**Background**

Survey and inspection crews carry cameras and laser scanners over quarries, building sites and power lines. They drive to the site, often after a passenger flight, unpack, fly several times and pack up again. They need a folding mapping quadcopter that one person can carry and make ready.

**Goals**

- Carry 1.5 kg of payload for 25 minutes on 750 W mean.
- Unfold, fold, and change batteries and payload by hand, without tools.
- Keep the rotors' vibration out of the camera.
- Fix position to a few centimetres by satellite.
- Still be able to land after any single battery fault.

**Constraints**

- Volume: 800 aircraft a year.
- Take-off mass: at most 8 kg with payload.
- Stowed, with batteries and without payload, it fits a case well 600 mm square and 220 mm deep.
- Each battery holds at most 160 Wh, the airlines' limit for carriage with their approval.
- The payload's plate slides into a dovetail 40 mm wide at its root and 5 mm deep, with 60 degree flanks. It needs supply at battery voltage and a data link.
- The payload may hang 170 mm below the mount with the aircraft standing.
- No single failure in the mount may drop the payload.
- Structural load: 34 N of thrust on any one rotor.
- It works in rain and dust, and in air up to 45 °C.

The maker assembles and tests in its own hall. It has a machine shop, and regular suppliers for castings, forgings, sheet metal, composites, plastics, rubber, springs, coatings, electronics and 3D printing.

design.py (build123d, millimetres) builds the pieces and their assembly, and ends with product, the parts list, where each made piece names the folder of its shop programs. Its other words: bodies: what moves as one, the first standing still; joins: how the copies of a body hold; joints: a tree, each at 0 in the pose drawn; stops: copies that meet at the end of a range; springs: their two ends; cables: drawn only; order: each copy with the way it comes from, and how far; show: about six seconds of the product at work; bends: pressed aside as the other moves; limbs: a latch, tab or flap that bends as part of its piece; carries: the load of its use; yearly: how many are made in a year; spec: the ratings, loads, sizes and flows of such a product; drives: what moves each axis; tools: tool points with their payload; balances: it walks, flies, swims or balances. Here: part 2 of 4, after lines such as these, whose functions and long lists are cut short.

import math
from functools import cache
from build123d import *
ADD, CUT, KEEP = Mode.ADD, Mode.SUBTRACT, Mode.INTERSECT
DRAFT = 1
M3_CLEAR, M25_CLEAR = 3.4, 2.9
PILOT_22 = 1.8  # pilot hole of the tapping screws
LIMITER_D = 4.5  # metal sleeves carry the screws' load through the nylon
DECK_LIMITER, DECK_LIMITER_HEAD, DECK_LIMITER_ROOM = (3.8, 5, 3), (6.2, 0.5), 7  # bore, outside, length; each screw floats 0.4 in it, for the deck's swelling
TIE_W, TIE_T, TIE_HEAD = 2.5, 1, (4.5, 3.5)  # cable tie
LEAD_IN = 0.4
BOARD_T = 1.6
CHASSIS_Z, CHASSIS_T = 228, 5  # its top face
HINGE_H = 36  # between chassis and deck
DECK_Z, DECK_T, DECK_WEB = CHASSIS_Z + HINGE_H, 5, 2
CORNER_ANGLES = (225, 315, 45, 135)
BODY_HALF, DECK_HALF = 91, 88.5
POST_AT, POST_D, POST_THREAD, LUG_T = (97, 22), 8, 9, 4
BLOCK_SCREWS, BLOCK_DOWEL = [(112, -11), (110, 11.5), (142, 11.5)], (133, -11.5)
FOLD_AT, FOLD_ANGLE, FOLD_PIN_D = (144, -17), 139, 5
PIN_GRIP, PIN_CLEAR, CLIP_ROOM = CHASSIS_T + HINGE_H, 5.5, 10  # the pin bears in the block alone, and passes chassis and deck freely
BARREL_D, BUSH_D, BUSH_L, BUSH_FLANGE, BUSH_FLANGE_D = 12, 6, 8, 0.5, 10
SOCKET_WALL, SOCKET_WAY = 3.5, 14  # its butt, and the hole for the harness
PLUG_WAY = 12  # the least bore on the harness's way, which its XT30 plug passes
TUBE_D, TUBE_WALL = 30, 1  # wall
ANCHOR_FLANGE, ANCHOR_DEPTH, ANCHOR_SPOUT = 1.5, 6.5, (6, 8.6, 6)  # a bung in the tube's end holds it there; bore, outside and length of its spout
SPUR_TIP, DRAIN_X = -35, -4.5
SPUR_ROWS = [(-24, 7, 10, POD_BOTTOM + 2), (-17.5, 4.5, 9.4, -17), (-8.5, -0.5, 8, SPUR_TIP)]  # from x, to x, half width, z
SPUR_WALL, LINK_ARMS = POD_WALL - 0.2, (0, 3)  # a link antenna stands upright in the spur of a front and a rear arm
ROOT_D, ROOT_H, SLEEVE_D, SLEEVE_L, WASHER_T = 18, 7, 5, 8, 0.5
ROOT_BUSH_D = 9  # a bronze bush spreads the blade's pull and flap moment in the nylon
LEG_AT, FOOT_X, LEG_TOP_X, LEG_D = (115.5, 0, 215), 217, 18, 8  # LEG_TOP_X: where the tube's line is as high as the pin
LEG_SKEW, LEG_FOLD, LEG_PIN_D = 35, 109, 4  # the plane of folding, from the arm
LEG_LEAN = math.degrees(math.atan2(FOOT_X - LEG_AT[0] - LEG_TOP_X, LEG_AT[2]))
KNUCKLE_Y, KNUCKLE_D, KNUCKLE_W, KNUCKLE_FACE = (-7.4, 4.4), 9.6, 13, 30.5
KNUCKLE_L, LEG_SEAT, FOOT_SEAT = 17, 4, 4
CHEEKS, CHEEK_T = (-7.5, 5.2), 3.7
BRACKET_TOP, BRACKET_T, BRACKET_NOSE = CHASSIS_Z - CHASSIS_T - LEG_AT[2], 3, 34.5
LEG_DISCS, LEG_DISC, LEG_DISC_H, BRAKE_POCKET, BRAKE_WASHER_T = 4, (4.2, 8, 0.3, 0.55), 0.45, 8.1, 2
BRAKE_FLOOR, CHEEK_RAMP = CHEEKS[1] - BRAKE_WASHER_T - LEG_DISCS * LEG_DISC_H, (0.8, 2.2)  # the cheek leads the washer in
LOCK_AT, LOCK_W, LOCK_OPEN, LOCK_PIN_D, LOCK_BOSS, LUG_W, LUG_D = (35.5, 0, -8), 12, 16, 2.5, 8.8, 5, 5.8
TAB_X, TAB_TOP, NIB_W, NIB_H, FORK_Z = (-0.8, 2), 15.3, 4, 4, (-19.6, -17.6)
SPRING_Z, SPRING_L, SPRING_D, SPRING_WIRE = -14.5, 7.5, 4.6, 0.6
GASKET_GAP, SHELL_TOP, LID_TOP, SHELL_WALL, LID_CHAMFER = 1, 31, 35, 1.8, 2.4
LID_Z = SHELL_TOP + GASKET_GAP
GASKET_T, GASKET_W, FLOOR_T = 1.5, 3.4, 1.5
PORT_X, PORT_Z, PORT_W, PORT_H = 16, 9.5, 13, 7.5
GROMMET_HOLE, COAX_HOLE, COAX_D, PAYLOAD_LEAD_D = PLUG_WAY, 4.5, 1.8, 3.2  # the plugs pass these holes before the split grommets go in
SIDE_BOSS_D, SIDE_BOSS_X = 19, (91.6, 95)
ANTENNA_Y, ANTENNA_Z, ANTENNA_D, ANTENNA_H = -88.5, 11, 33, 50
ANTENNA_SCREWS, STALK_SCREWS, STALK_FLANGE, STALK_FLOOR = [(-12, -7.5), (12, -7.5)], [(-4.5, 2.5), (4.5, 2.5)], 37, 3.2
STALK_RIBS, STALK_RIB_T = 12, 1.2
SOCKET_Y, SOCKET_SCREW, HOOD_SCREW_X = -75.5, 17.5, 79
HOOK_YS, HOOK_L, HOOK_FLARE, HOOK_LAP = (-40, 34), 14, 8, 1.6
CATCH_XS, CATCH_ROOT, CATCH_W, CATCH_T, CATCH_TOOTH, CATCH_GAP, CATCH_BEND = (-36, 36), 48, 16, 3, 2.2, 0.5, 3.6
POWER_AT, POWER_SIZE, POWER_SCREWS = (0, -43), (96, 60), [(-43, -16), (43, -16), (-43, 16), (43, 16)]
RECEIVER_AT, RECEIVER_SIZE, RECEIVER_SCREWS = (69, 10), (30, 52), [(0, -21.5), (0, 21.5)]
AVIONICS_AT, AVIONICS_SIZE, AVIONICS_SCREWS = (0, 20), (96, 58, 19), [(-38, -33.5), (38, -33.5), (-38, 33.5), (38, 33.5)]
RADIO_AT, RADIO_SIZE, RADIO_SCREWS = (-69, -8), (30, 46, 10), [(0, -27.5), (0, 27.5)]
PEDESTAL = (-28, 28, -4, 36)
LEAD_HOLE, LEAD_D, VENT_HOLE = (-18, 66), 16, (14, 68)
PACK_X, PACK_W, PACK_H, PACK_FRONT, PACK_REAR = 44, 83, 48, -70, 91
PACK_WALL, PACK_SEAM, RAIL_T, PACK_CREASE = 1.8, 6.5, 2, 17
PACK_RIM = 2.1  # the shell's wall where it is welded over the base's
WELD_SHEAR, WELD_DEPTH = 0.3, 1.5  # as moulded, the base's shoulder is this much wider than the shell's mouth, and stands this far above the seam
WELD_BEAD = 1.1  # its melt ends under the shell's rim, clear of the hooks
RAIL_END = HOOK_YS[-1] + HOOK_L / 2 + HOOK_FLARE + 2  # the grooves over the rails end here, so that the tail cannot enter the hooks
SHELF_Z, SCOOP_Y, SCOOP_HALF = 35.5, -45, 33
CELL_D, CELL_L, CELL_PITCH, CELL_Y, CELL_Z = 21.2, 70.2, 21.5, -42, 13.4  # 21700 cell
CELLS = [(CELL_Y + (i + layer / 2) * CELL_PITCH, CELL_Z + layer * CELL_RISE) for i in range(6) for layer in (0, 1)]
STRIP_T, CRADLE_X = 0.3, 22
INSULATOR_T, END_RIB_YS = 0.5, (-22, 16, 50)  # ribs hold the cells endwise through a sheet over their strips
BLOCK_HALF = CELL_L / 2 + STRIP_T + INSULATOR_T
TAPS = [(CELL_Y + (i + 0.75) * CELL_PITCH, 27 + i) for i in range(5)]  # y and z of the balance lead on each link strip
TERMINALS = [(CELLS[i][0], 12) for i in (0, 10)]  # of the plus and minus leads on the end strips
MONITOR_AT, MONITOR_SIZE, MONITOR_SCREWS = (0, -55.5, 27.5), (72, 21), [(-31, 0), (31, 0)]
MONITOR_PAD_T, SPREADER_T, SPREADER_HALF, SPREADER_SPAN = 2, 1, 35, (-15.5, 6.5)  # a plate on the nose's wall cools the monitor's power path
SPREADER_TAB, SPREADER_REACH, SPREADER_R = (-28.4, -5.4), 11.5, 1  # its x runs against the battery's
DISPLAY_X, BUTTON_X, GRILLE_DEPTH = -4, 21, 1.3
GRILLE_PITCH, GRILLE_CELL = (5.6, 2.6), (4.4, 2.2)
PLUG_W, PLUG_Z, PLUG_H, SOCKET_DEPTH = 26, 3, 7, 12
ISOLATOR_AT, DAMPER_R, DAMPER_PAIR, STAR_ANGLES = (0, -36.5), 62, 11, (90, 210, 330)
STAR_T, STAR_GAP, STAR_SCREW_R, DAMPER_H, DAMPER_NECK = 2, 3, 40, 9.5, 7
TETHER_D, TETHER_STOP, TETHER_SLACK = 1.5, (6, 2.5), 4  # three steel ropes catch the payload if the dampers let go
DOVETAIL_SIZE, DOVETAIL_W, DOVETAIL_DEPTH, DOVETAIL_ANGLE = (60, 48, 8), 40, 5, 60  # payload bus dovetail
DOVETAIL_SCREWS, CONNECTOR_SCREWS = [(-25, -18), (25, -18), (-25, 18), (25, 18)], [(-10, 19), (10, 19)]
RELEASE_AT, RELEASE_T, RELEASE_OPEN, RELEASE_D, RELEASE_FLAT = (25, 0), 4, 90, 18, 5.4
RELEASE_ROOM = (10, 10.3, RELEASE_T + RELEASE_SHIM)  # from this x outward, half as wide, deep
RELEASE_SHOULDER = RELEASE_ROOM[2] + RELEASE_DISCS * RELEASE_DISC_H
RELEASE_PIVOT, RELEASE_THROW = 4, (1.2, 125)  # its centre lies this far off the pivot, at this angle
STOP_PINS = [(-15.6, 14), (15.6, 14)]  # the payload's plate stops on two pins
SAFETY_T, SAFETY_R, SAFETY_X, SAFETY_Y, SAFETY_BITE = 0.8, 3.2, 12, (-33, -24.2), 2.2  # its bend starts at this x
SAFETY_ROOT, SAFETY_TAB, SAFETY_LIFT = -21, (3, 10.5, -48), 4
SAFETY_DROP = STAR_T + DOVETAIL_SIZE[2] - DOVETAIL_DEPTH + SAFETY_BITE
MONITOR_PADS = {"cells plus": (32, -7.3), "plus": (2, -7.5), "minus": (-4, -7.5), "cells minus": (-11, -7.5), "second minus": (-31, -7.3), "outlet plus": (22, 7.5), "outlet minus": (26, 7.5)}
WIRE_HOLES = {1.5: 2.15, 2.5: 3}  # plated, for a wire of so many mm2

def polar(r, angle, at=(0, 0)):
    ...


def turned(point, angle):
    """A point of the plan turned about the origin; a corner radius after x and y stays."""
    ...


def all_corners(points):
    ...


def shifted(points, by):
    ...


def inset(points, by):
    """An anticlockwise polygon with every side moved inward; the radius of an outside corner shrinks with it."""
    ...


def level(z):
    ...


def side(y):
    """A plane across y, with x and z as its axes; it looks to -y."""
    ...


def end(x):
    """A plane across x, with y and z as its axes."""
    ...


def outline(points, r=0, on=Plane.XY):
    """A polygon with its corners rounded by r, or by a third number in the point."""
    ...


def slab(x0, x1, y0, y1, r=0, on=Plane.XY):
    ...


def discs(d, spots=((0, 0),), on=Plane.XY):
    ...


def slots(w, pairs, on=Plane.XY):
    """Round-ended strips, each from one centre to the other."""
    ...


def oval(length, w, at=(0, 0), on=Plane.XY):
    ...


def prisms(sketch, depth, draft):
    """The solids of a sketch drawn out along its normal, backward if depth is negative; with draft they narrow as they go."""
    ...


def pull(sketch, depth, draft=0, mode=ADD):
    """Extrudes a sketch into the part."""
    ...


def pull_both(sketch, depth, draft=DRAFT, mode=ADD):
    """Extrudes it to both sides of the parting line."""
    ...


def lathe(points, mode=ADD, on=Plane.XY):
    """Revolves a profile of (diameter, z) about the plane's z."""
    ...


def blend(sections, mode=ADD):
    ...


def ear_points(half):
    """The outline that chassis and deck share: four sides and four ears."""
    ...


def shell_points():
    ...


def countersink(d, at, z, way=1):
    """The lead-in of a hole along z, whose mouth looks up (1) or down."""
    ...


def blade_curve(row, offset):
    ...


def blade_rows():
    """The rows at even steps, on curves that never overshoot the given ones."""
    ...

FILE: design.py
@cache
def make_anticlockwise_blade():
    """The origin is the middle of its pivot; the span runs along x and the leading edge looks to +y."""
    sections = []
    for row in blade_rows():
        back, face = blade_curve(row, 1), blade_curve(row, -1)
        sections.append(Face(Wire([back, Edge.make_line(back @ 1, face @ 1), face.reversed(), Edge.make_line(face @ 0, back @ 0)])))
    with BuildPart() as blade:
        with BuildSketch(level(-10)):  # the raised shoulder
            with Locations((9, 0)):
                Ellipse(16, 5.8)
        extrude(amount=20)
        pull(slab(-4, 30, -10, 10, on=Plane((9, 0, 2.6), x_dir=(1, 0, -0.13), z_dir=(0.13, -0.2, 1))), -2.8, mode=KEEP)
        split(bisect_by=level(ROOT_H / 2 - 0.1), keep=Keep.BOTTOM)  # passes under the upper bar
        loft(sections)
        pull_both(discs(ROOT_D), ROOT_H / 2, 3)
        pull(slab(10.6, 13, -4.6, 4.6, 0.6), -6.2, 2)  # meets the lower bar at each end of the fold
        pull(discs(ROOT_BUSH_D, on=level(-ROOT_H / 2)), ROOT_H, mode=CUT)
    return blade.part


def make_clockwise_blade():
    with BuildPart() as blade:
        add(make_anticlockwise_blade())
        mirror(about=Plane.XZ, mode=Mode.REPLACE)
    return blade.part


# ---------------------------------------------------------------- leg (the origin is on its pin)

LEG_PLANE = Rot(0, 0, LEG_SKEW)  # x: against the way the leg folds; y: its pin
LEG_LINE = Pos(LEG_TOP_X, 0, 0) * Rot(0, -LEG_LEAN, 0)  # the tube runs down this z
BRACKET_UNDER = BRACKET_TOP - BRACKET_T
BRACKET_SCREWS, BRACKET_DOWEL = (shifted(spots, (-LEG_AT[0], 0)) for spots in (BLOCK_SCREWS, [BLOCK_DOWEL]))


def beside_tube(x, depth):
    """The x and z of a point beside the tube's line, this far down it."""
    return shifted([turned((x, -depth), LEG_LEAN)], (LEG_TOP_X, 0))[0]


def cheek(profile, y0, y1, frame=Location()):
    """A plate that hangs from the bracket between y0 and y1, with draft on its faces."""
    plate = prisms(outline(profile, on=side(y1 + 1)), y1 - y0 + 2, 0)[0]
    return frame * (plate & prisms(slab(-60, 60, y0, y1, on=level(BRACKET_UNDER)), -20, 0.5)[0])


def make_leg_bracket(machined=True):
    under, nose, half, tip = BRACKET_UNDER, BRACKET_NOSE, LOCK_W / 2, LOCK_AT[0] + TAB_X[1]
    with BuildPart() as bracket:
        pull(outline([(-8.5, -16, 4), (18.5, -16, 3), (23, -11.6, 2), (30, -11.6, 3), (nose, -half - 1, 2), (nose, half + 1, 2), (30.5, 16.5, 4), (-10.5, 16.5, 4)], on=level(BRACKET_TOP)), -BRACKET_T)
        for y in (CHEEKS[0] - CHEEK_T + 0.04, CHEEKS[1] - 0.04):
            add(cheek([(-5.6, under), (-5.3, -5.3, 5), (5.3, -5.3, 5), (5.6, under)], y, y + CHEEK_T, LEG_PLANE))
        ramp = [(CHEEKS[1] - 0.2, -5.3 + CHEEK_RAMP[1] * 1.25), (CHEEKS[1] + CHEEK_RAMP[0] * 1.25, -5.3 - CHEEK_RAMP[1] * 0.25), (CHEEKS[1] - 0.2, -5.3 - CHEEK_RAMP[1] * 0.25)]
        pull(LEG_PLANE * outline(ramp, on=end(-6)), 12, mode=CUT)
        # the nose that the standing knuckle bears on, with two ribs, and the nib that the lock catches
        add(cheek([(8, under), (25, 0), (nose, 0), (nose, under)], -half, half))
        pull(slab(7.5, 26, 2.8 - half, half - 2.8, 1, level(under)), -under, -DRAFT, CUT)
        pull(slab(28.5, nose - 2.6, 2.8 - half, half - 2.8, 1, level(BRACKET_TOP)), -under, DRAFT, CUT)
        pull(outline([(nose, 0), (tip, NIB_H - 0.7), (tip, NIB_H), (nose, NIB_H)], on=side(NIB_W / 2)), NIB_W)
        pull(discs(LIMITER_D, BRACKET_SCREWS, level(under)) + discs(3.1, BRACKET_DOWEL, level(under)), BRACKET_T, mode=CUT)
        if machined:
            pull(LEG_PLANE * discs(LEG_PIN_D, on=side(CHEEKS[1] + CHEEK_T)), CHEEKS[1] - CHEEKS[0] + 2 * CHEEK_T, mode=CUT)
    return bracket.part


def make_leg_knuckle(machined=True):
    """A crank from the pin to the tube's socket; its top bears on the bracket, and a lug on its face carries the lock."""
    (y0, y1), half, face, brow, bore = KNUCKLE_Y, KNUCKLE_W / 2, KNUCKLE_FACE, LOCK_AT[0] + TAB_X[0], LEG_PIN_D + 0.1
    bend = (half - y1 * math.cos(math.radians(LEG_SKEW))) / math.sin(math.radians(LEG_SKEW))
    plan = [*(turned(p, LEG_SKEW) for p in ((bend, y1, 2), (-6, y1), (-6, y0), (8, y0, 1))), (18, -half, 4), (brow + 1, -half), (brow + 1, half)]
    heel = [turned(p, LEG_FOLD) for p in ((0, KNUCKLE_D / 2 - 0.6), (-3, BRACKET_UNDER), (-6.8, BRACKET_UNDER), (-7.4, -1))]  # meets the bracket when folded
    with BuildPart() as knuckle:
        pull(outline([(3, 0), (3, -3), beside_tube(-half, KNUCKLE_L), beside_tube(half, KNUCKLE_L), (face, -13), (face, -3), (brow, -3), (brow, 0)], on=side(half + 3)), 2 * half + 6)
        for y in (-14, 4):  # leaves a web under the crank
            pull(slab(0, 14.4, y, y + 14, 1, level(-6.2)), -14, -DRAFT, CUT)
        pull(LEG_PLANE * discs(KNUCKLE_D, on=side(y1 + 1)), y1 - y0 + 2)
        pull(LEG_PLANE * outline(heel + [(9, -6), (9.3, 0), (0, 0)], on=side(y1 + 1)), y1 + 4.5)
        add(prisms(outline(plan), 20, DRAFT)[0] + prisms(outline(plan), -20, DRAFT)[0], mode=KEEP)
        pull(slots(3, [((10, 2.6), (12.4, 2))]), -4, DRAFT, CUT)
        pull(slots(LUG_D, [((face - 2.5, LOCK_AT[2]), (LOCK_AT[0], LOCK_AT[2]))], side(LUG_W / 2)), LUG_W)
        pull(outline([(face - 2.5, -11.5), (face - 1.3, SPRING_Z - SPRING_D / 2), (face, SPRING_Z - SPRING_D / 2), (face, -11.5)], on=side(2.5)), 5)  # the spring's seat
        pull(discs(SPRING_D - 1.6, [(0, SPRING_Z)], end(face)), 2, 2)
        pull(discs(4.2, [(beside_tube(0, (LEG_SEAT + KNUCKLE_L + 2) / 2)[0], 0)], level(-KNUCKLE_L - 1)), KNUCKLE_L - LEG_SEAT, DRAFT, CUT)  # cores the seat
        if machined:
            pull(discs(LEG_D + 0.1, on=Plane(LEG_LINE).offset(-LEG_SEAT)), LEG_SEAT - KNUCKLE_L - 3, mode=CUT)
            pocket = [(bore, BRAKE_FLOOR - 0.3 * (BRAKE_POCKET - bore)), (BRAKE_POCKET, BRAKE_FLOOR), (BRAKE_POCKET, y1)]
            lathe([(0, y0), (bore + 2 * LEAD_IN, y0), (bore, y0 + LEAD_IN), *pocket, (0, y1)], CUT, Plane(LEG_PLANE * Rot(-90, 0, 0)))
            pull(discs(LOCK_PIN_D, [(LOCK_AT[0], LOCK_AT[2])], side(LUG_W / 2)), LUG_W, mode=CUT)
    return knuckle.part


def make_leg_lock(machined=True):
    """Rocks on its pin, the origin. The window of its tab catches the nib; a thumb presses the fork down on the tube to free it."""
    (inner, outer), (low, high), half = TAB_X, FORK_Z, LOCK_W / 2
    seat, spring, room = KNUCKLE_FACE + SPRING_L - LOCK_AT[0], SPRING_Z - LOCK_AT[2], LUG_D / 2 + 0.2
    pressed_tube = Plane(Rot(0, -LOCK_OPEN, 0) * Pos(-LOCK_AT[0], 0, -LOCK_AT[2]) * LEG_LINE)
    with BuildPart() as lock:
        pull(discs(LOCK_BOSS, on=side(half + 1)), LOCK_W + 2)
        pull(outline([(inner, 0), (inner, TAB_TOP, 1), (outer, TAB_TOP), (outer, 0), (4.4, -2), (4.6, -7.5, 4), (8.6, high, 1.2), (7, low, 1), (-4.5, low), (-4.5, high - 0.4), (5, high, 0.5), (seat, spring - SPRING_D / 2 - 0.2),
                      (seat, -LOCK_BOSS / 2), (0, -LOCK_BOSS / 2)], on=side(half + 1)), LOCK_W + 2)
        pull(outline([(-half, low - 1), (half, low - 1), (half, TAB_TOP, 3.5), (-half, TAB_TOP, 3.5)], on=end(9)), -15, 0.5, KEEP)
        pull(slab(-NIB_W / 2 - 0.5, NIB_W / 2 + 0.5, -LOCK_AT[2] - 0.3, NIB_H - LOCK_AT[2] + 0.3, 0.5, end(inner)), outer - inner, mode=CUT)
        pull(outline([(room, room, 3), (inner, room), (inner, 5), (-6, 5), (-6, -4.6), (seat, -4.6), (seat, 0.3 - room), (room, -1.2, 1)], on=side(LUG_W / 2 + 0.1)), LUG_W + 0.2, mode=CUT)  # for the lug
        pull(discs(SPRING_D - 1.6, [(0, spring)], end(seat)), -2, 2)
        pull(slots(LEG_D + 0.3, [((-0.15, 0), (-12, 0))], pressed_tube.offset(-24)), -12, mode=CUT)
        if machined:
            pull(discs(LOCK_PIN_D + 0.1, on=side(half)), LOCK_W, mode=CUT)
    return lock.part

SOLE = Plane(Rot(0, LEG_LEAN, 0))


def make_foot():
    """z runs up the leg; the three-cornered sole lies flat on the floor."""
    pad = lambda r, round_, z: outline([polar(r, 120 * i) for i in range(3)], round_, SOLE.offset(z))
    with BuildPart() as foot:
        blend([pad(18.5, 6, 0), pad(18.5, 6, 2), pad(12.6, 5.6, 4.6)])
        lathe([(0, -3), (13.4, -3), (11.4, 18, 0.8), (0, 18)])
        split(bisect_by=SOLE)
        lathe([(0, 0), (10, 0), (7, 1.2), (0, 1.2)], CUT, SOLE)
        pull(discs(LEG_D + 0.04, on=level(FOOT_SEAT)), 15, mode=CUT)
        countersink(LEG_D + 0.04, (0, 0), 18)
    return foot.part


# ---------------------------------------------------------------- body (z = 0 on the chassis, or under the deck)

STAR_SCREWS = [polar(STAR_SCREW_R, a, ISOLATOR_AT) for a in STAR_ANGLES]
BOARD_SCREWS = shifted(POWER_SCREWS, POWER_AT) + shifted(RECEIVER_SCREWS, RECEIVER_AT)
MODULE_SCREWS = shifted(AVIONICS_SCREWS, AVIONICS_AT) + shifted(RADIO_SCREWS, RADIO_AT)
CHASSIS_TAPS = BOARD_SCREWS + MODULE_SCREWS + STAR_SCREWS


def chassis_pockets():
    """The floor inside the gasket, less the bosses and the pedestal that cools the avionics; and a pocket in each ear."""
    near = [(a, b) for a in CHASSIS_TAPS for b in CHASSIS_TAPS if a < b and math.dist(a, b) < 15]
    ears = [outline([turned(p, angle) for p in ((118, -7), (136, -7), (136, 7), (118, 7))], 4) for angle in CORNER_ANGLES]
    return outline(inset([p[:2] for p in shell_points()], GASKET_W + 0.6), 3.5) - discs(8, CHASSIS_TAPS) - slots(8, near) - slab(*PEDESTAL, 4) + ears


def make_chassis():
    with BuildPart() as chassis:
        pull(outline(ear_points(BODY_HALF)), -CHASSIS_T)
        pull(chassis_pockets(), FLOOR_T - CHASSIS_T, mode=CUT)
        for d, spots in ((M3_CLEAR, all_corners(BLOCK_SCREWS + [POST_AT])), (3, all_corners([BLOCK_DOWEL]) + CHASSIS_TAPS), (PIN_CLEAR, all_corners([FOLD_AT])), (LEAD_D, [LEAD_HOLE]), (M3_CLEAR, [VENT_HOLE])):
            pull(discs(d, spots), -CHASSIS_T, mode=CUT)
    return chassis.part


LANYARD_POST, LANYARD_EYE, LANYARD_EYE_T = turned(POST_AT, CORNER_ANGLES[1]), (13, 6), 1  # the post whose screw holds it; the eye's reach and bore


def make_lanyard_eye():
    """A flat plate under the belly, whose eye lies outside the chassis; the origin is on the post's screw."""
    reach, bore = LANYARD_EYE
    with BuildPart() as eye:
        pull(slots(2 * bore, [((0, 0), (reach, 0))]), LANYARD_EYE_T)
        pull(discs(M3_CLEAR) + discs(bore, [(reach, 0)]), LANYARD_EYE_T, mode=CUT)
    return eye.part


def make_gasket():
    with BuildPart() as gasket:
        pull(outline(shell_points(), 1) - outline(inset(shell_points(), GASKET_W), 1), GASKET_T)
    return gasket.part


LEAD_SPOTS, COAX_AT = [(x + 8.5, -71) for x in (-PACK_X, PACK_X)], (0, ANTENNA_Y + 6.5)  # where the leads go through the lid
LID_HOLES = [*((GROMMET_HOLE, at) for at in LEAD_SPOTS), (COAX_HOLE, COAX_AT)]


def wall_section(by, z):
    """The drafted side of the body at this height, moved inward."""
    return outline(inset(shell_points(), by + math.tan(math.radians(DRAFT)) * (z - GASKET_GAP)), on=level(z))


def port_window():
    return oval(PORT_W, PORT_H, (PORT_X, PORT_Z), side(SHELL_WALL + 0.6 - BODY_HALF))


def make_body_shell(machined=True):
    """The walls, between two gaskets; the upper one lies on an inward flange."""
    with BuildPart() as shell:
        blend([wall_section(0, GASKET_GAP), wall_section(0, SHELL_TOP)])
        for angle in CORNER_ANGLES:  # a lug under each corner post, with a foot that sets the gasket's squeeze
            pull(outline([turned(p, angle) for p in ((87, 16.5), (POST_AT[0] + 4, 16.5, 1), (POST_AT[0] + 4, 26, 3), (87, 26))], on=level(GASKET_GAP)), LUG_T - GASKET_GAP)
        pull(discs(6.4, all_corners([POST_AT])), GASKET_GAP)
        blend([wall_section(by, z) for by, z in ((SHELL_WALL, GASKET_GAP), (SHELL_WALL, SHELL_TOP - 2.6), (2.9, SHELL_TOP - 1.4), (2.9, SHELL_TOP))], CUT)
        pull(discs(M3_CLEAR, all_corners([POST_AT])), LUG_T, mode=CUT)
        pull(port_window(), SHELL_WALL + 1, mode=CUT)
        if machined:
            for angle in CORNER_ANGLES:
                pull(discs(GROMMET_HOLE, [(0, HINGE_H / 2)], Plane(Rot(0, 0, angle) * end(98).location)), 5, mode=CUT)
    return shell.part


def make_body_lid():
    """A lip locates it in the shell, and the deck presses on its rib."""
    under, tongues = LID_TOP - SHELL_WALL, [slab(x - CATCH_W / 2 - 2, x + CATCH_W / 2 + 2, CATCH_ROOT, 95, on=level(LID_TOP)) for x in CATCH_XS]
    with BuildPart() as lid:
        blend([wall_section(0, LID_Z), wall_section(0, LID_TOP - LID_CHAMFER), wall_section(LID_CHAMFER, LID_TOP)])
        pull(wall_section(3.1, LID_Z), -2.4)
        pull(wall_section(4.6, under), -6, mode=CUT)
        pull((wall_section(2.7, LID_TOP) - wall_section(3.9, LID_TOP)).cut(*tongues), HINGE_H - LID_TOP)
        for d, at in LID_HOLES:
            pull(discs(d, [at], level(LID_TOP)), -SHELL_WALL, mode=CUT)
    return lid.part


PORT_TAB, PORT_TAB_Z = (6.5, 11.5, -2.5, 2.5), 0.7


def make_port_cover():
    """Closes the USB-C service port; z = 0 is the shell's outside."""
    with BuildPart() as cover:
        pull(oval(18, 11.5), 1.2, 10)
        pull(slab(*PORT_TAB, 1, level(PORT_TAB_Z)), 0.9, 5)  # a fingernail goes under this tab
        pull(oval(PORT_W + 0.3, PORT_H + 0.3), -2.4)
        pull(oval(PORT_W + 1.1, PORT_H + 1.1, on=level(-SHELL_WALL - 0.15)), -0.45, 30)  # a barb behind the wall
        pull(oval(PORT_W - 2.7, PORT_H - 2.7, on=level(-2.4)), 2.2, mode=CUT)
        pull(oval(12, 6, on=level(1.2)) - oval(10, 4, on=level(1.2)), -0.3, mode=CUT)
    return cover.part


RAIL_XS = [(x + s * PACK_W / 2, s) for x in (-PACK_X, PACK_X) for s in (-1, 1)]  # each edge of a battery, and the way it looks
DECK_SCREWS = all_corners(BLOCK_SCREWS + [POST_AT])
SOCKET_SCREWS = [(x + s * SOCKET_SCREW, SOCKET_Y) for x in (-PACK_X, PACK_X) for s in (-1, 1)]
HOOD_SCREWS = [(s * HOOD_SCREW_X, SOCKET_Y) for s in (-1, 1)]
DECK_EDGE_XS, DECK_EDGE, DECK_LIP_T, DECK_LIP_XS = (-44, -29, -17, 17, 29, 44), DECK_HALF + 1.6, 1.2, (11, 50)
DECK_EDGE_Z = (DECK_T - DECK_LIP_T) / 2
CATCH_END = PACK_REAR + 13
EAR_RIDGES = [(turned((147, -9), angle), turned((147, 15), angle)) for angle in CORNER_ANGLES]


def deck_pockets():
    """What lies between the ribs and bosses of the deck's top."""
    ribs = [((x, -95), (x, 95)) for x in (-80, -58, -30, 0, 30, 58, 80)] + [((-95, y), (95, y)) for y in (-56, -28, 0, 22, CATCH_ROOT - 2, 70)]
    ribs += [((s * 30, y), (0, y + 28)) for s in (-1, 1) for y in (-56, -28)] + [((s * 30, y + 28), (s * 58, y)) for s in (-1, 1) for y in (-56, -28)]
    ribs += [(turned(a, angle), turned(b, angle)) for angle in CORNER_ANGLES for a, b in ((BLOCK_SCREWS[0], BLOCK_SCREWS[2]), (BLOCK_SCREWS[1], FOLD_AT), (BLOCK_SCREWS[2], FOLD_AT))]
    solid = [slots(1.6, [rib]) for rib in ribs] + [slots(2.2, EAR_RIDGES), discs(9.4, DECK_SCREWS), discs(CLIP_ROOM + 3.6, all_corners([FOLD_AT])), slab(-10, 10, -95, -77), discs(6, SOCKET_SCREWS + HOOD_SCREWS)]
    solid += [slab(x - 11.2, x + 11.2, CATCH_ROOT - 2, DECK_HALF) for x in CATCH_XS] + [discs(13.4, LEAD_SPOTS)]
    solid += [slab(x - 4, x + 4, y - HOOK_L / 2 - 1.6, y + HOOK_L / 2 + HOOK_FLARE + 0.6) for x in (-PACK_X - PACK_W / 2 - 0.1, 0, PACK_X + PACK_W / 2 + 0.1) for y in HOOK_YS]
    pockets = outline(inset([p[:2] for p in ear_points(DECK_HALF)], 2.2)).cut(*solid)
    return Sketch([f for f in pockets.faces() if f.area / f.outer_wire().length > 1])


HOOK_Z = DECK_T + RAIL_T + 0.3


def hook_windows():
    """The room under each hook's lip, down through the deck."""
    return [solid for x, s in RAIL_XS for y in HOOK_YS for solid in prisms(slab(*sorted((x - s * 2.4, x + s * 0.38)), y - HOOK_L / 2 - 0.5, y + HOOK_L / 2 + 0.65 * HOOK_FLARE), HOOK_Z, DRAFT)]


def hook_plans():
    """Each hook tapers to the rear, and steers in a battery that comes 2 mm off its line."""
    outer, inner = RAIL_XS[3][0], RAIL_XS[2][0]
    spans = [(inner + HOOK_LAP, -inner - HOOK_LAP, 0.5, -0.5)] + [(s * (outer - HOOK_LAP), s * (outer + 2.6), s * (outer + 1.7), s * (outer + 2.6)) for s in (-1, 1)]
    return [outline([(a, y - HOOK_L / 2), (b, y - HOOK_L / 2), *([(b, y + HOOK_L / 2)] if b != d else []), (d, y + HOOK_L / 2 + HOOK_FLARE), (c, y + HOOK_L / 2 + HOOK_FLARE), (a, y + HOOK_L / 2)], on=level(DECK_T))
            for a, b, c, d in spans for y in HOOK_YS]


def deck_lips(z):
    """Along the nose, over the accessory pads."""
    return Sketch() + [slab(*sorted(s * x for x in DECK_LIP_XS), -DECK_EDGE, 1 - DECK_HALF, on=level(z)) for s in (-1, 1)]


def make_deck(machined=True):
    """The screws' holes are drilled after it has shrunk and been conditioned."""
    stalk = shifted(STALK_SCREWS, (0, ANTENNA_Y))
    tongue = [(CATCH_ROOT - 1, DECK_T - CATCH_T), (CATCH_END, DECK_T - CATCH_T), (CATCH_END, DECK_T), (PACK_REAR + 7, DECK_T), (PACK_REAR + 2, DECK_T + CATCH_TOOTH),
              (PACK_REAR + CATCH_GAP, DECK_T + CATCH_TOOTH), (PACK_REAR + CATCH_GAP, DECK_T), (CATCH_ROOT - 1, DECK_T)]
    with BuildPart() as deck:
        pull(outline(ear_points(DECK_HALF)), DECK_T, DRAFT)
        # a ridge across each ear, round bosses on the sides, and the accessory pads along the nose
        pull(slots(2, EAR_RIDGES, level(DECK_T)), 2, 3)
        pull(Sketch() + [slab(*sorted((s * (DECK_HALF - 1), s * (SIDE_BOSS_X[0] + 0.8))), -7, 7) for s in (-1, 1)], 3)
        for s in (-1, 1):
            lathe([(0, s * SIDE_BOSS_X[0]), (SIDE_BOSS_D, s * (SIDE_BOSS_X[0] + 0.3)), (SIDE_BOSS_D, s * (SIDE_BOSS_X[1] - 1.2)), (14, s * (SIDE_BOSS_X[1] - 0.2)), (0, s * SIDE_BOSS_X[1])], on=Plane.YZ)
        pull(deck_lips(DECK_T - DECK_LIP_T), DECK_LIP_T)
        pull(Sketch() + [slab(x - 2.8, x + 2.8, -DECK_EDGE, -DECK_HALF + 1, 0.5, level(DECK_T - DECK_LIP_T)) for x in DECK_EDGE_XS], DECK_LIP_T - DECK_T, DRAFT)
        # hooks over the batteries' rails, each above a window
        pull(Sketch() + hook_plans(), HOOK_Z + 1.8 - DECK_T, DRAFT)
        add(hook_windows(), mode=CUT)
        # a sprung tongue under each battery: its tooth has a ramp for going in, and a thumb presses it down
        pull(Sketch() + [slab(x - CATCH_W / 2 - 1.5, x + CATCH_W / 2 + 1.5, CATCH_ROOT, DECK_HALF + 9, on=level(DECK_T)) for x in CATCH_XS], -DECK_T, DRAFT, CUT)
        pull(Sketch() + [outline(tongue, on=end(x - CATCH_W / 2)) for x in CATCH_XS], CATCH_W)
        holes = [(COAX_HOLE, [COAX_AT]), (PILOT_22, SOCKET_SCREWS + HOOD_SCREWS + stalk)]
        pull(Sketch() + [discs(d, spots) for d, spots in holes], DECK_T, mode=CUT)
        pull(discs(DECK_LIMITER_ROOM, DECK_SCREWS, level(DECK_LIMITER[2] - DECK_LIMITER_HEAD[1])), DECK_T, mode=CUT)
        pull(discs(CLIP_ROOM, all_corners([FOLD_AT]), level(DECK_T)), -DECK_T, DRAFT, CUT)
        pull(Sketch() + [discs(d + 4.4, [at]) for d, at in LID_HOLES], 0.6, mode=CUT)
        pull(discs(10, LEAD_SPOTS, level(DECK_T)), -DECK_T, DRAFT, CUT)
        if machined:
            pull(discs(DECK_LIMITER[1], DECK_SCREWS), DECK_T, mode=CUT)
            pull(discs(PILOT_22, [(x, DECK_EDGE_Z) for x in DECK_EDGE_XS], side(-DECK_HALF - 2)), -3, mode=CUT)
            for s in (-1, 1):
                lathe([(0, s * (SIDE_BOSS_X[0] - 1.8)), (6, s * SIDE_BOSS_X[0]), (6, s * SIDE_BOSS_X[1]), (0, s * SIDE_BOSS_X[1])], CUT, Plane.YZ)
        pull(Pos(0, 0, DECK_T) * deck_pockets(), DECK_WEB - DECK_T, mode=CUT)
    return deck.part


HOOD_REAR, HOOD_H, HOOD_WALL = PACK_FRONT - 0.5, 21, 1.6


def hood_hump(s, wall):
    """Sections of the hood over one socket; with wall, of the room in it."""
    low = [(15, -86.5), (80, -86.5), (86, -80), (86, HOOD_REAR), (15, HOOD_REAR)]
    high = [(23, -78.5), (69, -78.5), (72, -75.25), (72, HOOD_REAR - 0.4), (23, HOOD_REAR - 0.4)]
    return [outline([(s * x, y) for x, y in inset(points, wall * 1.1)], on=level(z)) for points, z in ((low, 0), (high, HOOD_H - wall))]


def hood_cheek(s, wall):
    """Sections of the low swelling beside the antenna."""
    return [slab(*sorted((s * (x0 + wall), s * (x1 - wall))), y + wall, -80, on=level(z)) for x0, x1, y, z in ((15.4, 58, -87, 0), (20, 54, -85.4, ANTENNA_Z - wall))]


def hood_notches():
    return [solid for x in (-PACK_X, PACK_X) for solid in prisms(slab(x - 13.6, x + 13.6, HOOD_REAR - 4, HOOD_REAR + 2), 11.4, DRAFT)]


def make_socket_hood():
    with BuildPart() as hood:
        pull(slab(-19.5, 19.5, HOOD_REAR - 1.7, HOOD_REAR - 0.05), 8, DRAFT)
        for s in (-1, 1):
            blend(hood_hump(s, 0))
            blend(hood_cheek(s, 0))
            blend(hood_cheek(s, HOOD_WALL), CUT)
            blend(hood_hump(s, HOOD_WALL), CUT)
            x = s * HOOD_SCREW_X
            boss = [slab(x - r, x + r, SOCKET_Y - r, HOOD_REAR - 1, 1.5, level(z)) for r, z in ((3.6, 0), (3.9, HOOD_H - 0.5))]
            add(loft([b.face() for b in boss], ruled=True, mode=Mode.PRIVATE) & loft([b.face() for b in hood_hump(s, HOOD_WALL / 2)], ruled=True, mode=Mode.PRIVATE))
        add(hood_notches(), mode=CUT)
        pull(discs(5, HOOD_SCREWS, level(HOOD_H)), 2 - HOOD_H, 0.7, CUT)
        pull(discs(2.4, HOOD_SCREWS), 2, mode=CUT)
    return hood.part


STEM = Plane((0, -8.4, 0))


def stalk_room():
    """The hollow of the antenna post, with the holes in its floor."""
    with BuildPart() as room:
        lathe([(0, STALK_FLOOR), (16, STALK_FLOOR), (17.6, 6.8), (21, ANTENNA_Z), (0, ANTENNA_Z)])
        lathe([(0, -17), (6.4, -17), (7.4, ANTENNA_Z), (0, ANTENNA_Z)], on=STEM)
        pull(discs(2.4, STALK_SCREWS) + discs(4, [(0, COAX_AT[1] - ANTENNA_Y - 0.8)]), STALK_FLOOR + 0.1)
    return room.part


def make_antenna_post():
    """A dished flange on a ribbed cup that stands on the deck, with a stem down the nose; the origin is under the antenna's axis."""
    with BuildPart() as post:
        lathe([(0, 0), (19, 0), (21, 6), (28, ANTENNA_Z - 1.8), (STALK_FLANGE, ANTENNA_Z - 1.8), (STALK_FLANGE, ANTENNA_Z), (0, ANTENNA_Z)])
        lathe([(0, -19), (10, -19, 2), (11, ANTENNA_Z - 1), (0, ANTENNA_Z - 1)], on=STEM)
        gusset = prisms(outline([(9, 2), (10, 2), (STALK_FLANGE / 2 - 1, ANTENNA_Z - 1.8), (9, ANTENNA_Z - 1.8)], on=side(1)), 2, 0)[0]
        rib = gusset & prisms(slab(0, STALK_FLANGE, -STALK_RIB_T / 2, STALK_RIB_T / 2, on=level(ANTENNA_Z)), -ANTENNA_Z, DRAFT)[0]
        with PolarLocations(0, STALK_RIBS, 180 / STALK_RIBS):
            add(rib)
        add(stalk_room(), mode=CUT)
        pull(discs(M25_CLEAR, ANTENNA_SCREWS), ANTENNA_Z, mode=CUT)
        pull(discs(5, ANTENNA_SCREWS), ANTENNA_Z - 1.8, mode=CUT)
    return post.part


def plain_board(size, screws, hole=3.2):
    return slab(-size[0] / 2, size[0] / 2, -size[1] / 2, size[1] / 2, 2) - discs(hole, screws)


def power_outline():
    x, y, tongue = POWER_SIZE[0] / 2, POWER_SIZE[1] / 2, -BODY_HALF + SHELL_WALL + 1.7 - POWER_AT[1]
    return outline([(-x, -y), (PORT_X - 8, -y), (PORT_X - 8, tongue), (PORT_X + 8, tongue), (PORT_X + 8, -y), (x, -y), (x, y), (-x, y)], 2)


def make_power_board():
    with BuildPart() as board:
        pull(power_outline(), BOARD_T)
        pull(discs(3.2, POWER_SCREWS), BOARD_T, mode=CUT)
    return board.part


def make_receiver_board():
    with BuildPart() as board:
        pull(plain_board(RECEIVER_SIZE, RECEIVER_SCREWS), BOARD_T)
    return board.part


# ---------------------------------------------------------------- battery

def pack_plan(by, z=0, r=3):
    return slab(by - PACK_W / 2, PACK_W / 2 - by, PACK_FRONT + by, PACK_REAR - by, r, level(z))


def pack_body(wall):
    """The battery shell's outside, or with wall its inside."""
    top, lean = PACK_H - wall, 1.3
    with BuildPart() as body:
        blend([pack_plan(wall * PACK_RIM / PACK_WALL, PACK_SEAM, 3.2 - wall), pack_plan(wall + lean, top - 2.4 + 0.6 * wall, 3.2 - wall), pack_plan(wall + lean + 2.4 - 0.6 * wall, top, 3.2 - wall)])
        pull(outline([(PACK_FRONT - 1 + wall, SHELF_Z - 0.6 - 0.6 * wall), (SCOOP_Y - 1 + 0.3 * wall, top + 0.8), (PACK_FRONT - 1 + wall, top + 0.8)], on=end(-PACK_W)), 2 * PACK_W, mode=CUT)
        pull(outline([(PACK_REAR - wall, top - 10), (PACK_REAR - wall, top + 1), (PACK_REAR - 5.5 - wall, top + 1)], on=end(-PACK_W)), 2 * PACK_W, mode=CUT)
        blend([slab(-SCOOP_HALF + 2 - wall, SCOOP_HALF - 2 + wall, -90, SCOOP_Y - 2 + wall, 4 + wall, level(SHELF_Z - wall)), slab(-SCOOP_HALF - wall, SCOOP_HALF + wall, -90, SCOOP_Y + wall, 4 + wall, level(PACK_H + 1 - wall))], CUT)
    return body.part


def cradle(x, cells, root, height):
    """A rib with a seat for each cell."""
    rib = prisms(slab(x - 0.75, x + 0.75, cells[0][0] - 7, cells[-1][0] + 7, on=level(root)), height, DRAFT)[0]
    return rib.cut(*prisms(discs(CELL_D + 0.06, cells, end(x - 1)), 2, 0))


def end_ribs(root, height, wall):
    """Ribs from the side walls to the insulators."""
    return prisms(Sketch() + [slab(*sorted((s * BLOCK_HALF, s * wall)), y - 0.6, y + 0.6, on=level(root)) for s in (-1, 1) for y in END_RIB_YS], height, 0.5)


MONITOR_SPOTS = shifted(MONITOR_SCREWS, MONITOR_AT)
GRILLE = [((i - 5.25 + 0.5 * (row % 2)) * GRILLE_PITCH[0], 25.4 + row * GRILLE_PITCH[1]) for row in range(3) for i in range(11)]


def shell_notches():
    """For the socket at the nose and the USB-C outlet at the tail."""
    spans = ((PLUG_W / 2 + 0.2, PACK_FRONT - 1, PACK_FRONT + 3), (6.2, PACK_REAR - 3, PACK_REAR + 1))
    return [solid for half, y0, y1 in spans for solid in prisms(slab(-half, half, y0, y1, on=level(PACK_SEAM)), PLUG_Z + PLUG_H + 0.1 - PACK_SEAM, DRAFT)]


def make_battery_shell():
    under = SHELF_Z - PACK_WALL
    with BuildPart() as shell:
        add(pack_body(0))
        add(pack_body(PACK_WALL), mode=CUT)
        for x in (-CRADLE_X, CRADLE_X):
            add(cradle(x, CELLS[1::2], PACK_H - PACK_WALL + 0.2, -5.7))
        add([rib & pack_body(PACK_WALL / 2) for rib in end_ribs(PACK_H - 1, -13, PACK_W / 2)])
        for s in (-1, 1):  # a crease along each side
            pull(outline([(s * (PACK_W / 2 + x), z) for x, z in ((-0.65, PACK_CREASE), (1, PACK_CREASE), (1, PACK_H), (-1.5, PACK_H))], on=side(PACK_REAR)), PACK_REAR - PACK_FRONT, mode=CUT)
        pull(discs(5, MONITOR_SPOTS, level(under + 0.2)), MONITOR_AT[2] + BOARD_T - under - 0.2, DRAFT)
        pull(discs(PILOT_22, MONITOR_SPOTS, level(MONITOR_AT[2])), under + 1 - MONITOR_AT[2], mode=CUT)
        # display, button, socket and USB-C outlet
        pull(slab(DISPLAY_X - 12, DISPLAY_X + 12, MONITOR_AT[1] - 3.5, MONITOR_AT[1] + 3.5, 1, level(under)) + oval(11, 7, (BUTTON_X, MONITOR_AT[1]), level(under)), PACK_WALL, mode=CUT)
        pull(discs(4, [(-24, MONITOR_AT[1])], level(SHELF_Z)), -0.4, mode=CUT)
        add(shell_notches(), mode=CUT)
        # honeycomb on the nose; ribbed top round the recess for a label
        comb = [(s * GRILLE_CELL[0] * u, s * GRILLE_CELL[1] * v) for s in (1, -1) for u, v in ((0.5, 0), (0.3, 0.5), (-0.3, 0.5))]
        with BuildSketch(side(PACK_FRONT)):
            with Locations(*GRILLE):
                Polygon(*comb)
        extrude(amount=-GRILLE_DEPTH, mode=CUT)
        pull(slab(-32.6, 32.6, 23.8, 32.2, 1, side(PACK_FRONT)), -0.95, mode=CUT)
        with BuildSketch(level(PACK_H)):
            with Locations(*[(0, 22 + 8 * i) for i in range(-12, 13)]):
                Rectangle(160, 1.2, rotation=45)
            add(slab(-35, 35, SCOOP_Y + 5, PACK_REAR - 8), mode=KEEP)
            add(slots(17, [((0, -3), (0, 59))]), mode=CUT)
            add(slots(14, [((0, -3), (0, 59))]))
        extrude(amount=-0.3, mode=CUT)
    return shell.part


def make_battery_base(welded=True):
    """The sole, whose edges are the rails, with a wall all round. Its top pilots the shell, whose rim then shears its shoulder down to the seam under the ultrasonic horn."""
    by, shoulder = PACK_WALL + 0.2, PACK_RIM - WELD_SHEAR
    with BuildPart() as base:
        pull(pack_plan(0), RAIL_T)
        pull(pack_plan(by, RAIL_T, 1.5), 8, 1.5)
        moulded = [(shoulder, PACK_SEAM), (shoulder + 0.02, PACK_SEAM + WELD_DEPTH), (by + 0.3, PACK_SEAM + WELD_DEPTH + 0.5)]
        rows = [(shoulder - 0.04, RAIL_T), *([(shoulder, PACK_SEAM - WELD_BEAD), (shoulder - WELD_BEAD, PACK_SEAM)] if welded else moulded)]
        blend([pack_plan(inward, z, 3.5 - inward) for inward, z in rows])
        pull(pack_plan(by + 1.6, RAIL_T + 8, 1), -8, DRAFT, CUT)
        for y0, y1 in ((PACK_FRONT + 0.2, PACK_FRONT + by + 0.5), (PACK_REAR - by - 0.5, PACK_REAR - 0.2)):  # ledges that stop the shell
            pull(slab(-36, 36, y0, y1, on=level(RAIL_T)), PACK_SEAM - RAIL_T, DRAFT)
        for s in (-1, 1):
            pull(slab(*sorted((s * (PACK_W / 2 - by - 0.5), s * (PACK_W / 2 - 0.2))), RAIL_END, PACK_REAR - 4, on=level(RAIL_T)), PACK_SEAM - RAIL_T, DRAFT)
        add(end_ribs(RAIL_T, 7.8, PACK_W / 2 - by - 0.8))
        for y in (PACK_FRONT + SOCKET_DEPTH + 0.05, PACK_REAR - 14.45):  # ribs behind the socket and the outlet
            pull(slab(-10, 10, y, y + 1.4, on=level(RAIL_T)), 2.6)
        for x in (-CRADLE_X, CRADLE_X):
            add(cradle(x, CELLS[::2], RAIL_T - 0.2, 3.2))
        pull(slab(-PLUG_W / 2 - 0.2, PLUG_W / 2 + 0.2, PACK_FRONT - 1, PACK_FRONT + 5, on=level(RAIL_T + 8)), PLUG_Z - RAIL_T - 8, DRAFT, CUT)
        pull(slab(-6.2, 6.2, PACK_REAR - 5, PACK_REAR + 1, on=level(RAIL_T + 8)), PLUG_Z - RAIL_T - 8, DRAFT, CUT)
    return base.part


def make_battery_button():
    """A soft key on a skirt between shelf and board, with a stud over the switch; z = 0 is the shelf's underside."""
    skirt = SHELF_Z - PACK_WALL - MONITOR_AT[2] - BOARD_T
    with BuildPart() as button:
        pull(oval(14.6, 11), -skirt, DRAFT)
        pull(oval(12.6, 9, on=level(-skirt)), skirt - 0.8, DRAFT, CUT)
        pull(oval(10.8, 6.8), PACK_WALL + 1, 3)
        pull(discs(2.5, on=level(-0.8)), -0.9, 3)
    return button.part


NOSE_LEAN = math.degrees(math.atan2(PACK_WALL + 1.3 - PACK_RIM, PACK_H - 0.4 * PACK_WALL - 2.4 - PACK_SEAM))  # of the nose's wall, inside
SPREADER_Z = MONITOR_AT[2] - MONITOR_PAD_T + SPREADER_R + (SPREADER_R + SPREADER_T) * math.sin(math.radians(NOSE_LEAN))


def spreader_plate():
    """With a relief at each side of its tab."""
    x0, x1 = SPREADER_TAB
    return slab(-SPREADER_HALF, SPREADER_HALF, *SPREADER_SPAN, 2) - slab(x0 - 1.5, x1 + 1.5, SPREADER_SPAN[0] - 1, 1.5, 0.5) + slab(x0, x1, 0, 2)


def make_heat_spreader():
    """z = 0 lies on the wall. Its tab is bent in at y = 0, under the transistors and the fuse."""
    x0, x1 = SPREADER_TAB
    with BuildPart() as spreader:
        pull(spreader_plate(), SPREADER_T)
        revolve(slab(x0, x1, 0, SPREADER_T, on=side(0)), Axis((0, 0, SPREADER_T + SPREADER_R), (-1, 0, 0)), 90 + NOSE_LEAN)
        extrude(spreader.faces().sort_by(Axis.Z)[-1], SPREADER_REACH)
    return spreader.part


def strip_outline(groups):
    """A strip over the ends of one or two pairs of cells."""
    a, b, c, d = (shifted([CELLS[i]], (-CELL_Y, -CELL_Z))[0] for i in (0, 2 * groups - 2, 2 * groups - 1, 1))
    return outline([(a[0] - 8, a[1] - 4.5), (b[0] + 3, b[1] - 4.5), (c[0] + 8, c[1] + 4.5), (d[0] - 3, d[1] + 4.5)], 2)


def make_link_strip():
    with BuildPart() as strip:
        pull(strip_outline(2), STRIP_T)
    return strip.part


def make_end_strip():
    with BuildPart() as strip:
        pull(strip_outline(1), STRIP_T)
    return strip.part


INSULATOR_EDGE = [(-54, 5, 2), (70, 5, 2), (86, 34, 2), (84, 39, 2), (-35.5, 39, 2), (-54, 10, 2)]
INSULATOR_WINDOWS = [(3, at) for at in TAPS] + [(6, at) for at in TERMINALS]


def make_cell_insulator():
    """Covers the strips on one side, with a window where a lead is joined to one; x and y are the battery's y and z."""
    with BuildPart() as insulator:
        pull(outline(INSULATOR_EDGE), INSULATOR_T)
        pull(Sketch() + [discs(d, [at]) for d, at in INSULATOR_WINDOWS], INSULATOR_T, mode=CUT)
    return insulator.part


def make_monitor_board():
    with BuildPart() as board:
        pull(plain_board(MONITOR_SIZE, MONITOR_SCREWS, 2.4), BOARD_T)
        pull(discs(WIRE_HOLES[2.5], [at for name, at in MONITOR_PADS.items() if "outlet" not in name]), BOARD_T, mode=CUT)
    return board.part


# ---------------------------------------------------------------- isolator and dovetail (the origin is their middle)

DAMPER_SPOTS = [turned((DAMPER_R, s * DAMPER_PAIR), a) for a in STAR_ANGLES for s in (-1, 1)]
TETHER_SPOTS = [polar(DAMPER_R, a) for a in STAR_ANGLES]


def star_outline(waist):
    arm = [(waist / 2, -waist * math.sin(math.radians(60)), 20), (DAMPER_R - 12, -8, 6), (DAMPER_R - 7, -DAMPER_PAIR - 7.5, 5), (DAMPER_R + 7.5, -DAMPER_PAIR - 7.5, 7),
           (DAMPER_R + 7.5, DAMPER_PAIR + 7.5, 7), (DAMPER_R - 7, DAMPER_PAIR + 7.5, 5), (DAMPER_R - 12, 8, 6)]
    return outline([turned(p, a) for a in STAR_ANGLES for p in arm])

def make_upper_star():
    with BuildPart() as star:
        pull(star_outline(22), STAR_T)
        pull(discs(DAMPER_NECK, DAMPER_SPOTS) + discs(M3_CLEAR, [polar(STAR_SCREW_R, a) for a in STAR_ANGLES]) + discs(TETHER_D + 1, TETHER_SPOTS) + discs(28), STAR_T, mode=CUT)
    return star.part


def make_lower_star():
    with BuildPart() as star:
        pull(star_outline(38), STAR_T)
        pull(discs(DAMPER_NECK, DAMPER_SPOTS) + discs(M3_CLEAR, DOVETAIL_SCREWS + CONNECTOR_SCREWS + [RELEASE_AT]) + discs(24), STAR_T, mode=CUT)
        pull(discs(TETHER_D + 2, TETHER_SPOTS), STAR_T, mode=CUT)
        pull(slab(SAFETY_X - 0.5, SAFETY_X + SAFETY_R + SAFETY_T + 1.2, SAFETY_Y[0] - 0.3, SAFETY_Y[1] + 0.3, 0.3), STAR_T, mode=CUT)  # its end backs the catch's tooth
        pull(discs(6.5, [polar(STAR_SCREW_R, a) for a in STAR_ANGLES]), STAR_T, mode=CUT)  # a key reaches the upper plate's screws
    return star.part


def make_damper():
    """A ball between two necks, with a tab to pull it through; z = 0 is the lower plate's top."""
    top = DAMPER_H + STAR_T
    with BuildPart() as damper:
        lathe([(0, -18.5), (6, -18.5, 2.8), (6, -12.5, 1.8), (2.2, -12.3), (2.4, -7), (4.5, -4.2), (10.5, -3.8), (10.5, -STAR_T), (DAMPER_NECK, -STAR_T), (DAMPER_NECK, 0), (10, 0), (15.5, DAMPER_H / 2, 5),
               (10, DAMPER_H), (DAMPER_NECK, DAMPER_H), (DAMPER_NECK, top), (10.5, top), (9.5, top + 2), (3.6, top + 2), (3.4, 1), (0, 1)])
    return damper.part


def make_dovetail():
    """z = 0 is its top, under the lower plate; the payload slides in from the nose."""
    w, length, h = DOVETAIL_SIZE
    lean = DOVETAIL_DEPTH / math.tan(math.radians(DOVETAIL_ANGLE))
    with BuildPart() as dovetail:
        pull(slab(-w / 2, w / 2, -length / 2, length / 2, 4), -h)
        pull(outline([(-DOVETAIL_W / 2, DOVETAIL_DEPTH - h), (DOVETAIL_W / 2, DOVETAIL_DEPTH - h), (DOVETAIL_W / 2 - lean, -h), (lean - DOVETAIL_W / 2, -h)], on=side(length / 2)), length, mode=CUT)
        pull(slab(RELEASE_ROOM[0], w, -RELEASE_ROOM[1], RELEASE_ROOM[1], on=level(-h)), RELEASE_ROOM[2], mode=CUT)  # room for the lock
        pull(discs(3, DOVETAIL_SCREWS + STOP_PINS + [RELEASE_AT]) + discs(2.5, CONNECTOR_SCREWS), -h, mode=CUT)
    return dovetail.part


def safety_leaf():
    """From the screw at its root to the bend, with a tab for the finger toward the nose."""
    (x, y), (front, back), (x0, x1, tip) = DOVETAIL_SCREWS[0], SAFETY_Y, SAFETY_TAB
    return outline([(x - 4.5, y + 4.5, 3), (x - 4.5, front, 3), (x0, front, 1.5), (x0, tip, 3), (x1, tip, 3), (x1, front, 1), (SAFETY_X, front), (SAFETY_X, back), (x + 4.5, back, 2),
                    (x + 4.5, y + 4.5, 3)]) - discs(3.2, [(x, y)])


def safety_tooth():
    """y, and the depth below the bend: a ramp toward the nose, and a square back."""
    (front, back), depth = SAFETY_Y, SAFETY_DROP - SAFETY_R
    return [(front, 0), (front, depth - SAFETY_BITE - 1), (back - 2, depth), (back, depth), (back, 0)]


def make_safety_catch():
    """z = 0 is the lower plate's top."""
    with BuildPart() as catch:
        pull(safety_leaf(), SAFETY_T)
        revolve(slab(*SAFETY_Y, 0, SAFETY_T, on=end(SAFETY_X)), Axis((SAFETY_X, 0, -SAFETY_R), (0, 1, 0)), 90)
        pull(outline([(y, -SAFETY_R - depth) for y, depth in safety_tooth()], on=end(SAFETY_X + SAFETY_R)), SAFETY_T)
    return catch.part


def make_dovetail_lock(drilled=True):
    """An eccentric that wedges in a scallop of the payload's plate; the origin is its pivot. Its flat looks to the nose, away from the pull, and a quarter turn shows it to the slot."""
    corner = turned((DOVETAIL_SIZE[0] / 2 - RELEASE_AT[0], -RELEASE_ROOM[1]), RELEASE_OPEN / 2)  # the handle stops on it
    with BuildPart() as lock:
        pull(discs(RELEASE_D, [polar(*RELEASE_THROW)]) - slab(-RELEASE_D, RELEASE_D, -RELEASE_D, -RELEASE_FLAT), RELEASE_T)
        pull(slots(-2 * corner[1], [((0, 0), polar(15, RELEASE_OPEN / 2))]), RELEASE_T)
        if drilled:
            pull(discs(RELEASE_PIVOT + 0.1), RELEASE_T, mode=CUT)
    return lock.part


# ---------------------------------------------------------------- bought parts

HEADS = {"ISO4762": {2.5: (4.5, 2.5, 2), 3: (5.5, 3, 2.5)}, "ISO7380": {2.5: (4.7, 1.4, 1.5), 3: (5.7, 1.65, 2)}}  # across, high, key


@cache
def make_screw(standard, d, length):
    across, high, key = HEADS[standard][d]
    crown = [(across, high - 0.3), (across - 0.6, high)] if standard == "ISO4762" else [(across, 0.25), (0.8 * across, 0.72 * high), (0.46 * across, high)]
    with BuildPart() as screw:
        lathe([(0, -length), (d - 0.7, -length), (d, 0.35 - length), (d, 0), (across, 0), *crown, (0, high)])
        pull(outline([polar(key / math.sqrt(3), 60 * i) for i in range(6)], on=level(high)), -0.55 * high, mode=CUT)
    return screw.part


@cache
def make_tapping_screw(d, length):
    across, high = 1.9 * d, 0.83 * d
    with BuildPart() as screw:
        lathe([(0, -length), (0.2 * d, -length), (d, 0.8 * d - length), (d, 0), (across, 0), (across, 0.58 * high), (0.66 * across, high), (0, high)])
        pull(slots(0.22 * d, [((-0.35 * d, 0), (0.35 * d, 0)), ((0, -0.35 * d), (0, 0.35 * d))], level(high)), -0.5 * high, mode=CUT)
    return screw.part


def make_lock_nut():
    with BuildPart() as nut:
        pull(outline([polar(5.5 / math.sqrt(3), 60 * i) for i in range(6)]), 2.4)
        lathe([(0, 2.4), (5.2, 2.4), (5.2, 3.5), (4.4, 4), (0, 4)])
        pull(discs(3), 4, mode=CUT)
    return nut.part


def make_ring(bore, outside, high):
    """A washer, spacer, bearing ring, tube or coil spring that stands on z = 0."""
    with BuildPart() as ring:
        lathe([(bore, 0), (outside, 0), (outside, high), (bore, high)])
    return ring.part


def make_spring_washer(bore, outside, gap):
    """Bowed, and 0.2 higher than the gap that it sits in."""
    with BuildPart() as washer:
        with BuildSketch(side(outside / 2)):
            with BuildLine():
                reach, rise, thick = outside / 2 + 0.1, gap + 0.02, 0.2
                for z in (0, thick):
                    ThreePointArc((-reach, z + rise), (0, z), (reach, z + rise))
                for x in (-reach, reach):
                    Line((x, rise), (x, rise + thick))
            make_face()
        extrude(amount=outside)
        pull(discs(outside - 0.02) - discs(bore), 2, mode=KEEP)
    return washer.part


def make_disc_spring(disc, high):
    """It stands with its outer rim on z = 0."""
    (bore, outside, thick, _), land = disc, 0.3
    under = [(bore, high - thick), (bore + land, high - thick), (outside - land, 0), (outside, 0)]
    with BuildPart() as spring:
        lathe(under + [(d, z + thick) for d, z in under[::-1]])
    return spring.part


def make_deck_limiter():
    (bore, outside, high), (head, thick) = DECK_LIMITER, DECK_LIMITER_HEAD
    with BuildPart() as limiter:
        lathe([(bore, 0), (outside - 0.6, 0), (outside, 0.3), (outside, high - thick), (head, high - thick), (head, high), (bore, high)])
    return limiter.part


def make_tie(bore, drop=0):
    """A cable tie along z, drawn up round this diameter; with drop, it passes that far below the middle, round a bar."""
    r = bore / 2
    loop = lambda by: discs(bore + 2 * by) + slab(-r - by, r + by, -drop - by, 0) if drop else discs(bore + 2 * by)
    with BuildPart() as tie:
        extrude(loop(TIE_T) - loop(0), TIE_W / 2, both=True)
        extrude(slab(-TIE_HEAD[0] / 2, TIE_HEAD[0] / 2, r + 0.1, r + TIE_HEAD[1], 0.6), TIE_HEAD[0] / 2, both=True)
    return tie.part


def make_harness_bung():
    """z = 0 is the tube's end, and its spout points into the tube."""
    (bore, spout, length), fit, floor = ANCHOR_SPOUT, TUBE_D - 2 * TUBE_WALL, -ANCHOR_DEPTH
    with BuildPart() as bung:
        lathe([(fit - 3, ANCHOR_FLANGE), (TUBE_D - 0.4, ANCHOR_FLANGE), (TUBE_D - 0.4, 0), (fit, 0), (fit, floor + 1), (fit - 2, floor), (spout, floor), (spout, floor - length), (bore, floor - length),
               (bore, floor + 1.5), (fit - 3, floor + 1.5)])
    return bung.part


def make_link_antenna():
    """A foil on the outer wall of the spur's hollow, in the pod's frame."""
    top, knee, tip = (Vector(x - SPUR_WALL, z + SPUR_WALL * (z == SPUR_TIP)) for _, x, _, z in SPUR_ROWS)
    back = [(p.X, p.Y) for p in (knee + (top - knee).normalized() * 14, knee, knee + (tip - knee).normalized() * 14)]
    with BuildPart() as antenna:
        extrude(outline(back + shifted(back[::-1], (-0.4, 0)), on=side(0)), 4, both=True)
    return antenna.part


def make_shoulder_screw():
    shoulder, tip = RELEASE_SHOULDER, RELEASE_SHOULDER + 4.5
    with BuildPart() as screw:
        lathe([(0, -tip), (2.3, -tip), (3, 0.35 - tip), (3, -shoulder), (RELEASE_PIVOT, -shoulder), (RELEASE_PIVOT, 0), (7, 0), (7, 1.8, 0.4), (0, 1.8)])
        pull(slab(-4, 4, -0.4, 0.4, on=level(1.8)), -0.9, mode=CUT)
    return screw.part


def make_insert():
    with BuildPart() as insert:
        pull(discs(3.5) - discs(2.5), -4)
    return insert.part


def make_dowel(d, length):
    with BuildPart() as pin:
        lathe([(0, 0), (0.8 * d, 0), (d, 0.1 * d), (d, length - 0.1 * d), (0.8 * d, length), (0, length)])
    return pin.part


def make_bush():
    with BuildPart() as bush:
        bore, tip = FOLD_PIN_D + 0.02, BUSH_FLANGE - BUSH_L
        lathe([(bore, tip), (BUSH_D - 0.5, tip), (BUSH_D, tip + 0.5), (BUSH_D, 0), (BUSH_FLANGE_D, 0), (BUSH_FLANGE_D, BUSH_FLANGE), (bore, BUSH_FLANGE)])
    return bush.part


def make_e_clip():
    with BuildPart() as clip:
        pull(discs(9) - discs(4) - outline([(0, -1.7), (3, -1.7), (5, -2.6), (5, 2.6), (3, 1.7), (0, 1.7)]), 0.7)
    return clip.part


def make_grommet(hole, panel, leads):
    """z = 0 to panel is the wall that it sits in. leads: diameter, x and y of each one that pierces its membrane. An arm with no antenna leaves that place whole."""
    bore = max(hole - 4, 2)
    with BuildPart() as grommet:
        lathe([(bore, -1.5), (hole + 4, -1.5, 0.7), (hole + 4, 0), (hole, 0), (hole, panel), (hole + 4, panel), (hole + 4, panel + 1.5, 0.7), (bore, panel + 1.5)])
        pull(discs(bore + 0.5, on=level(panel / 2 - 0.4)), 0.8)
        for d, x, y in leads:
            pull(discs(d, [(x, y)]), panel, mode=CUT)
    return grommet.part


def make_harness_bush():
    """Lines the hole in the arm socket, from inside; z = 0 is the butt."""
    with BuildPart() as bush:
        lathe([(PLUG_WAY, 0, 0.6), (SOCKET_WAY + 0.7, 0), (SOCKET_WAY + 0.7, SOCKET_WALL), (17, SOCKET_WALL), (17, SOCKET_WALL + 1.5), (PLUG_WAY, SOCKET_WALL + 1.5, 1)])
    return bush.part


def make_o_ring(bore, cord):
    with BuildPart() as ring:
        Torus((bore + cord) / 2, cord / 2)
    return ring.part
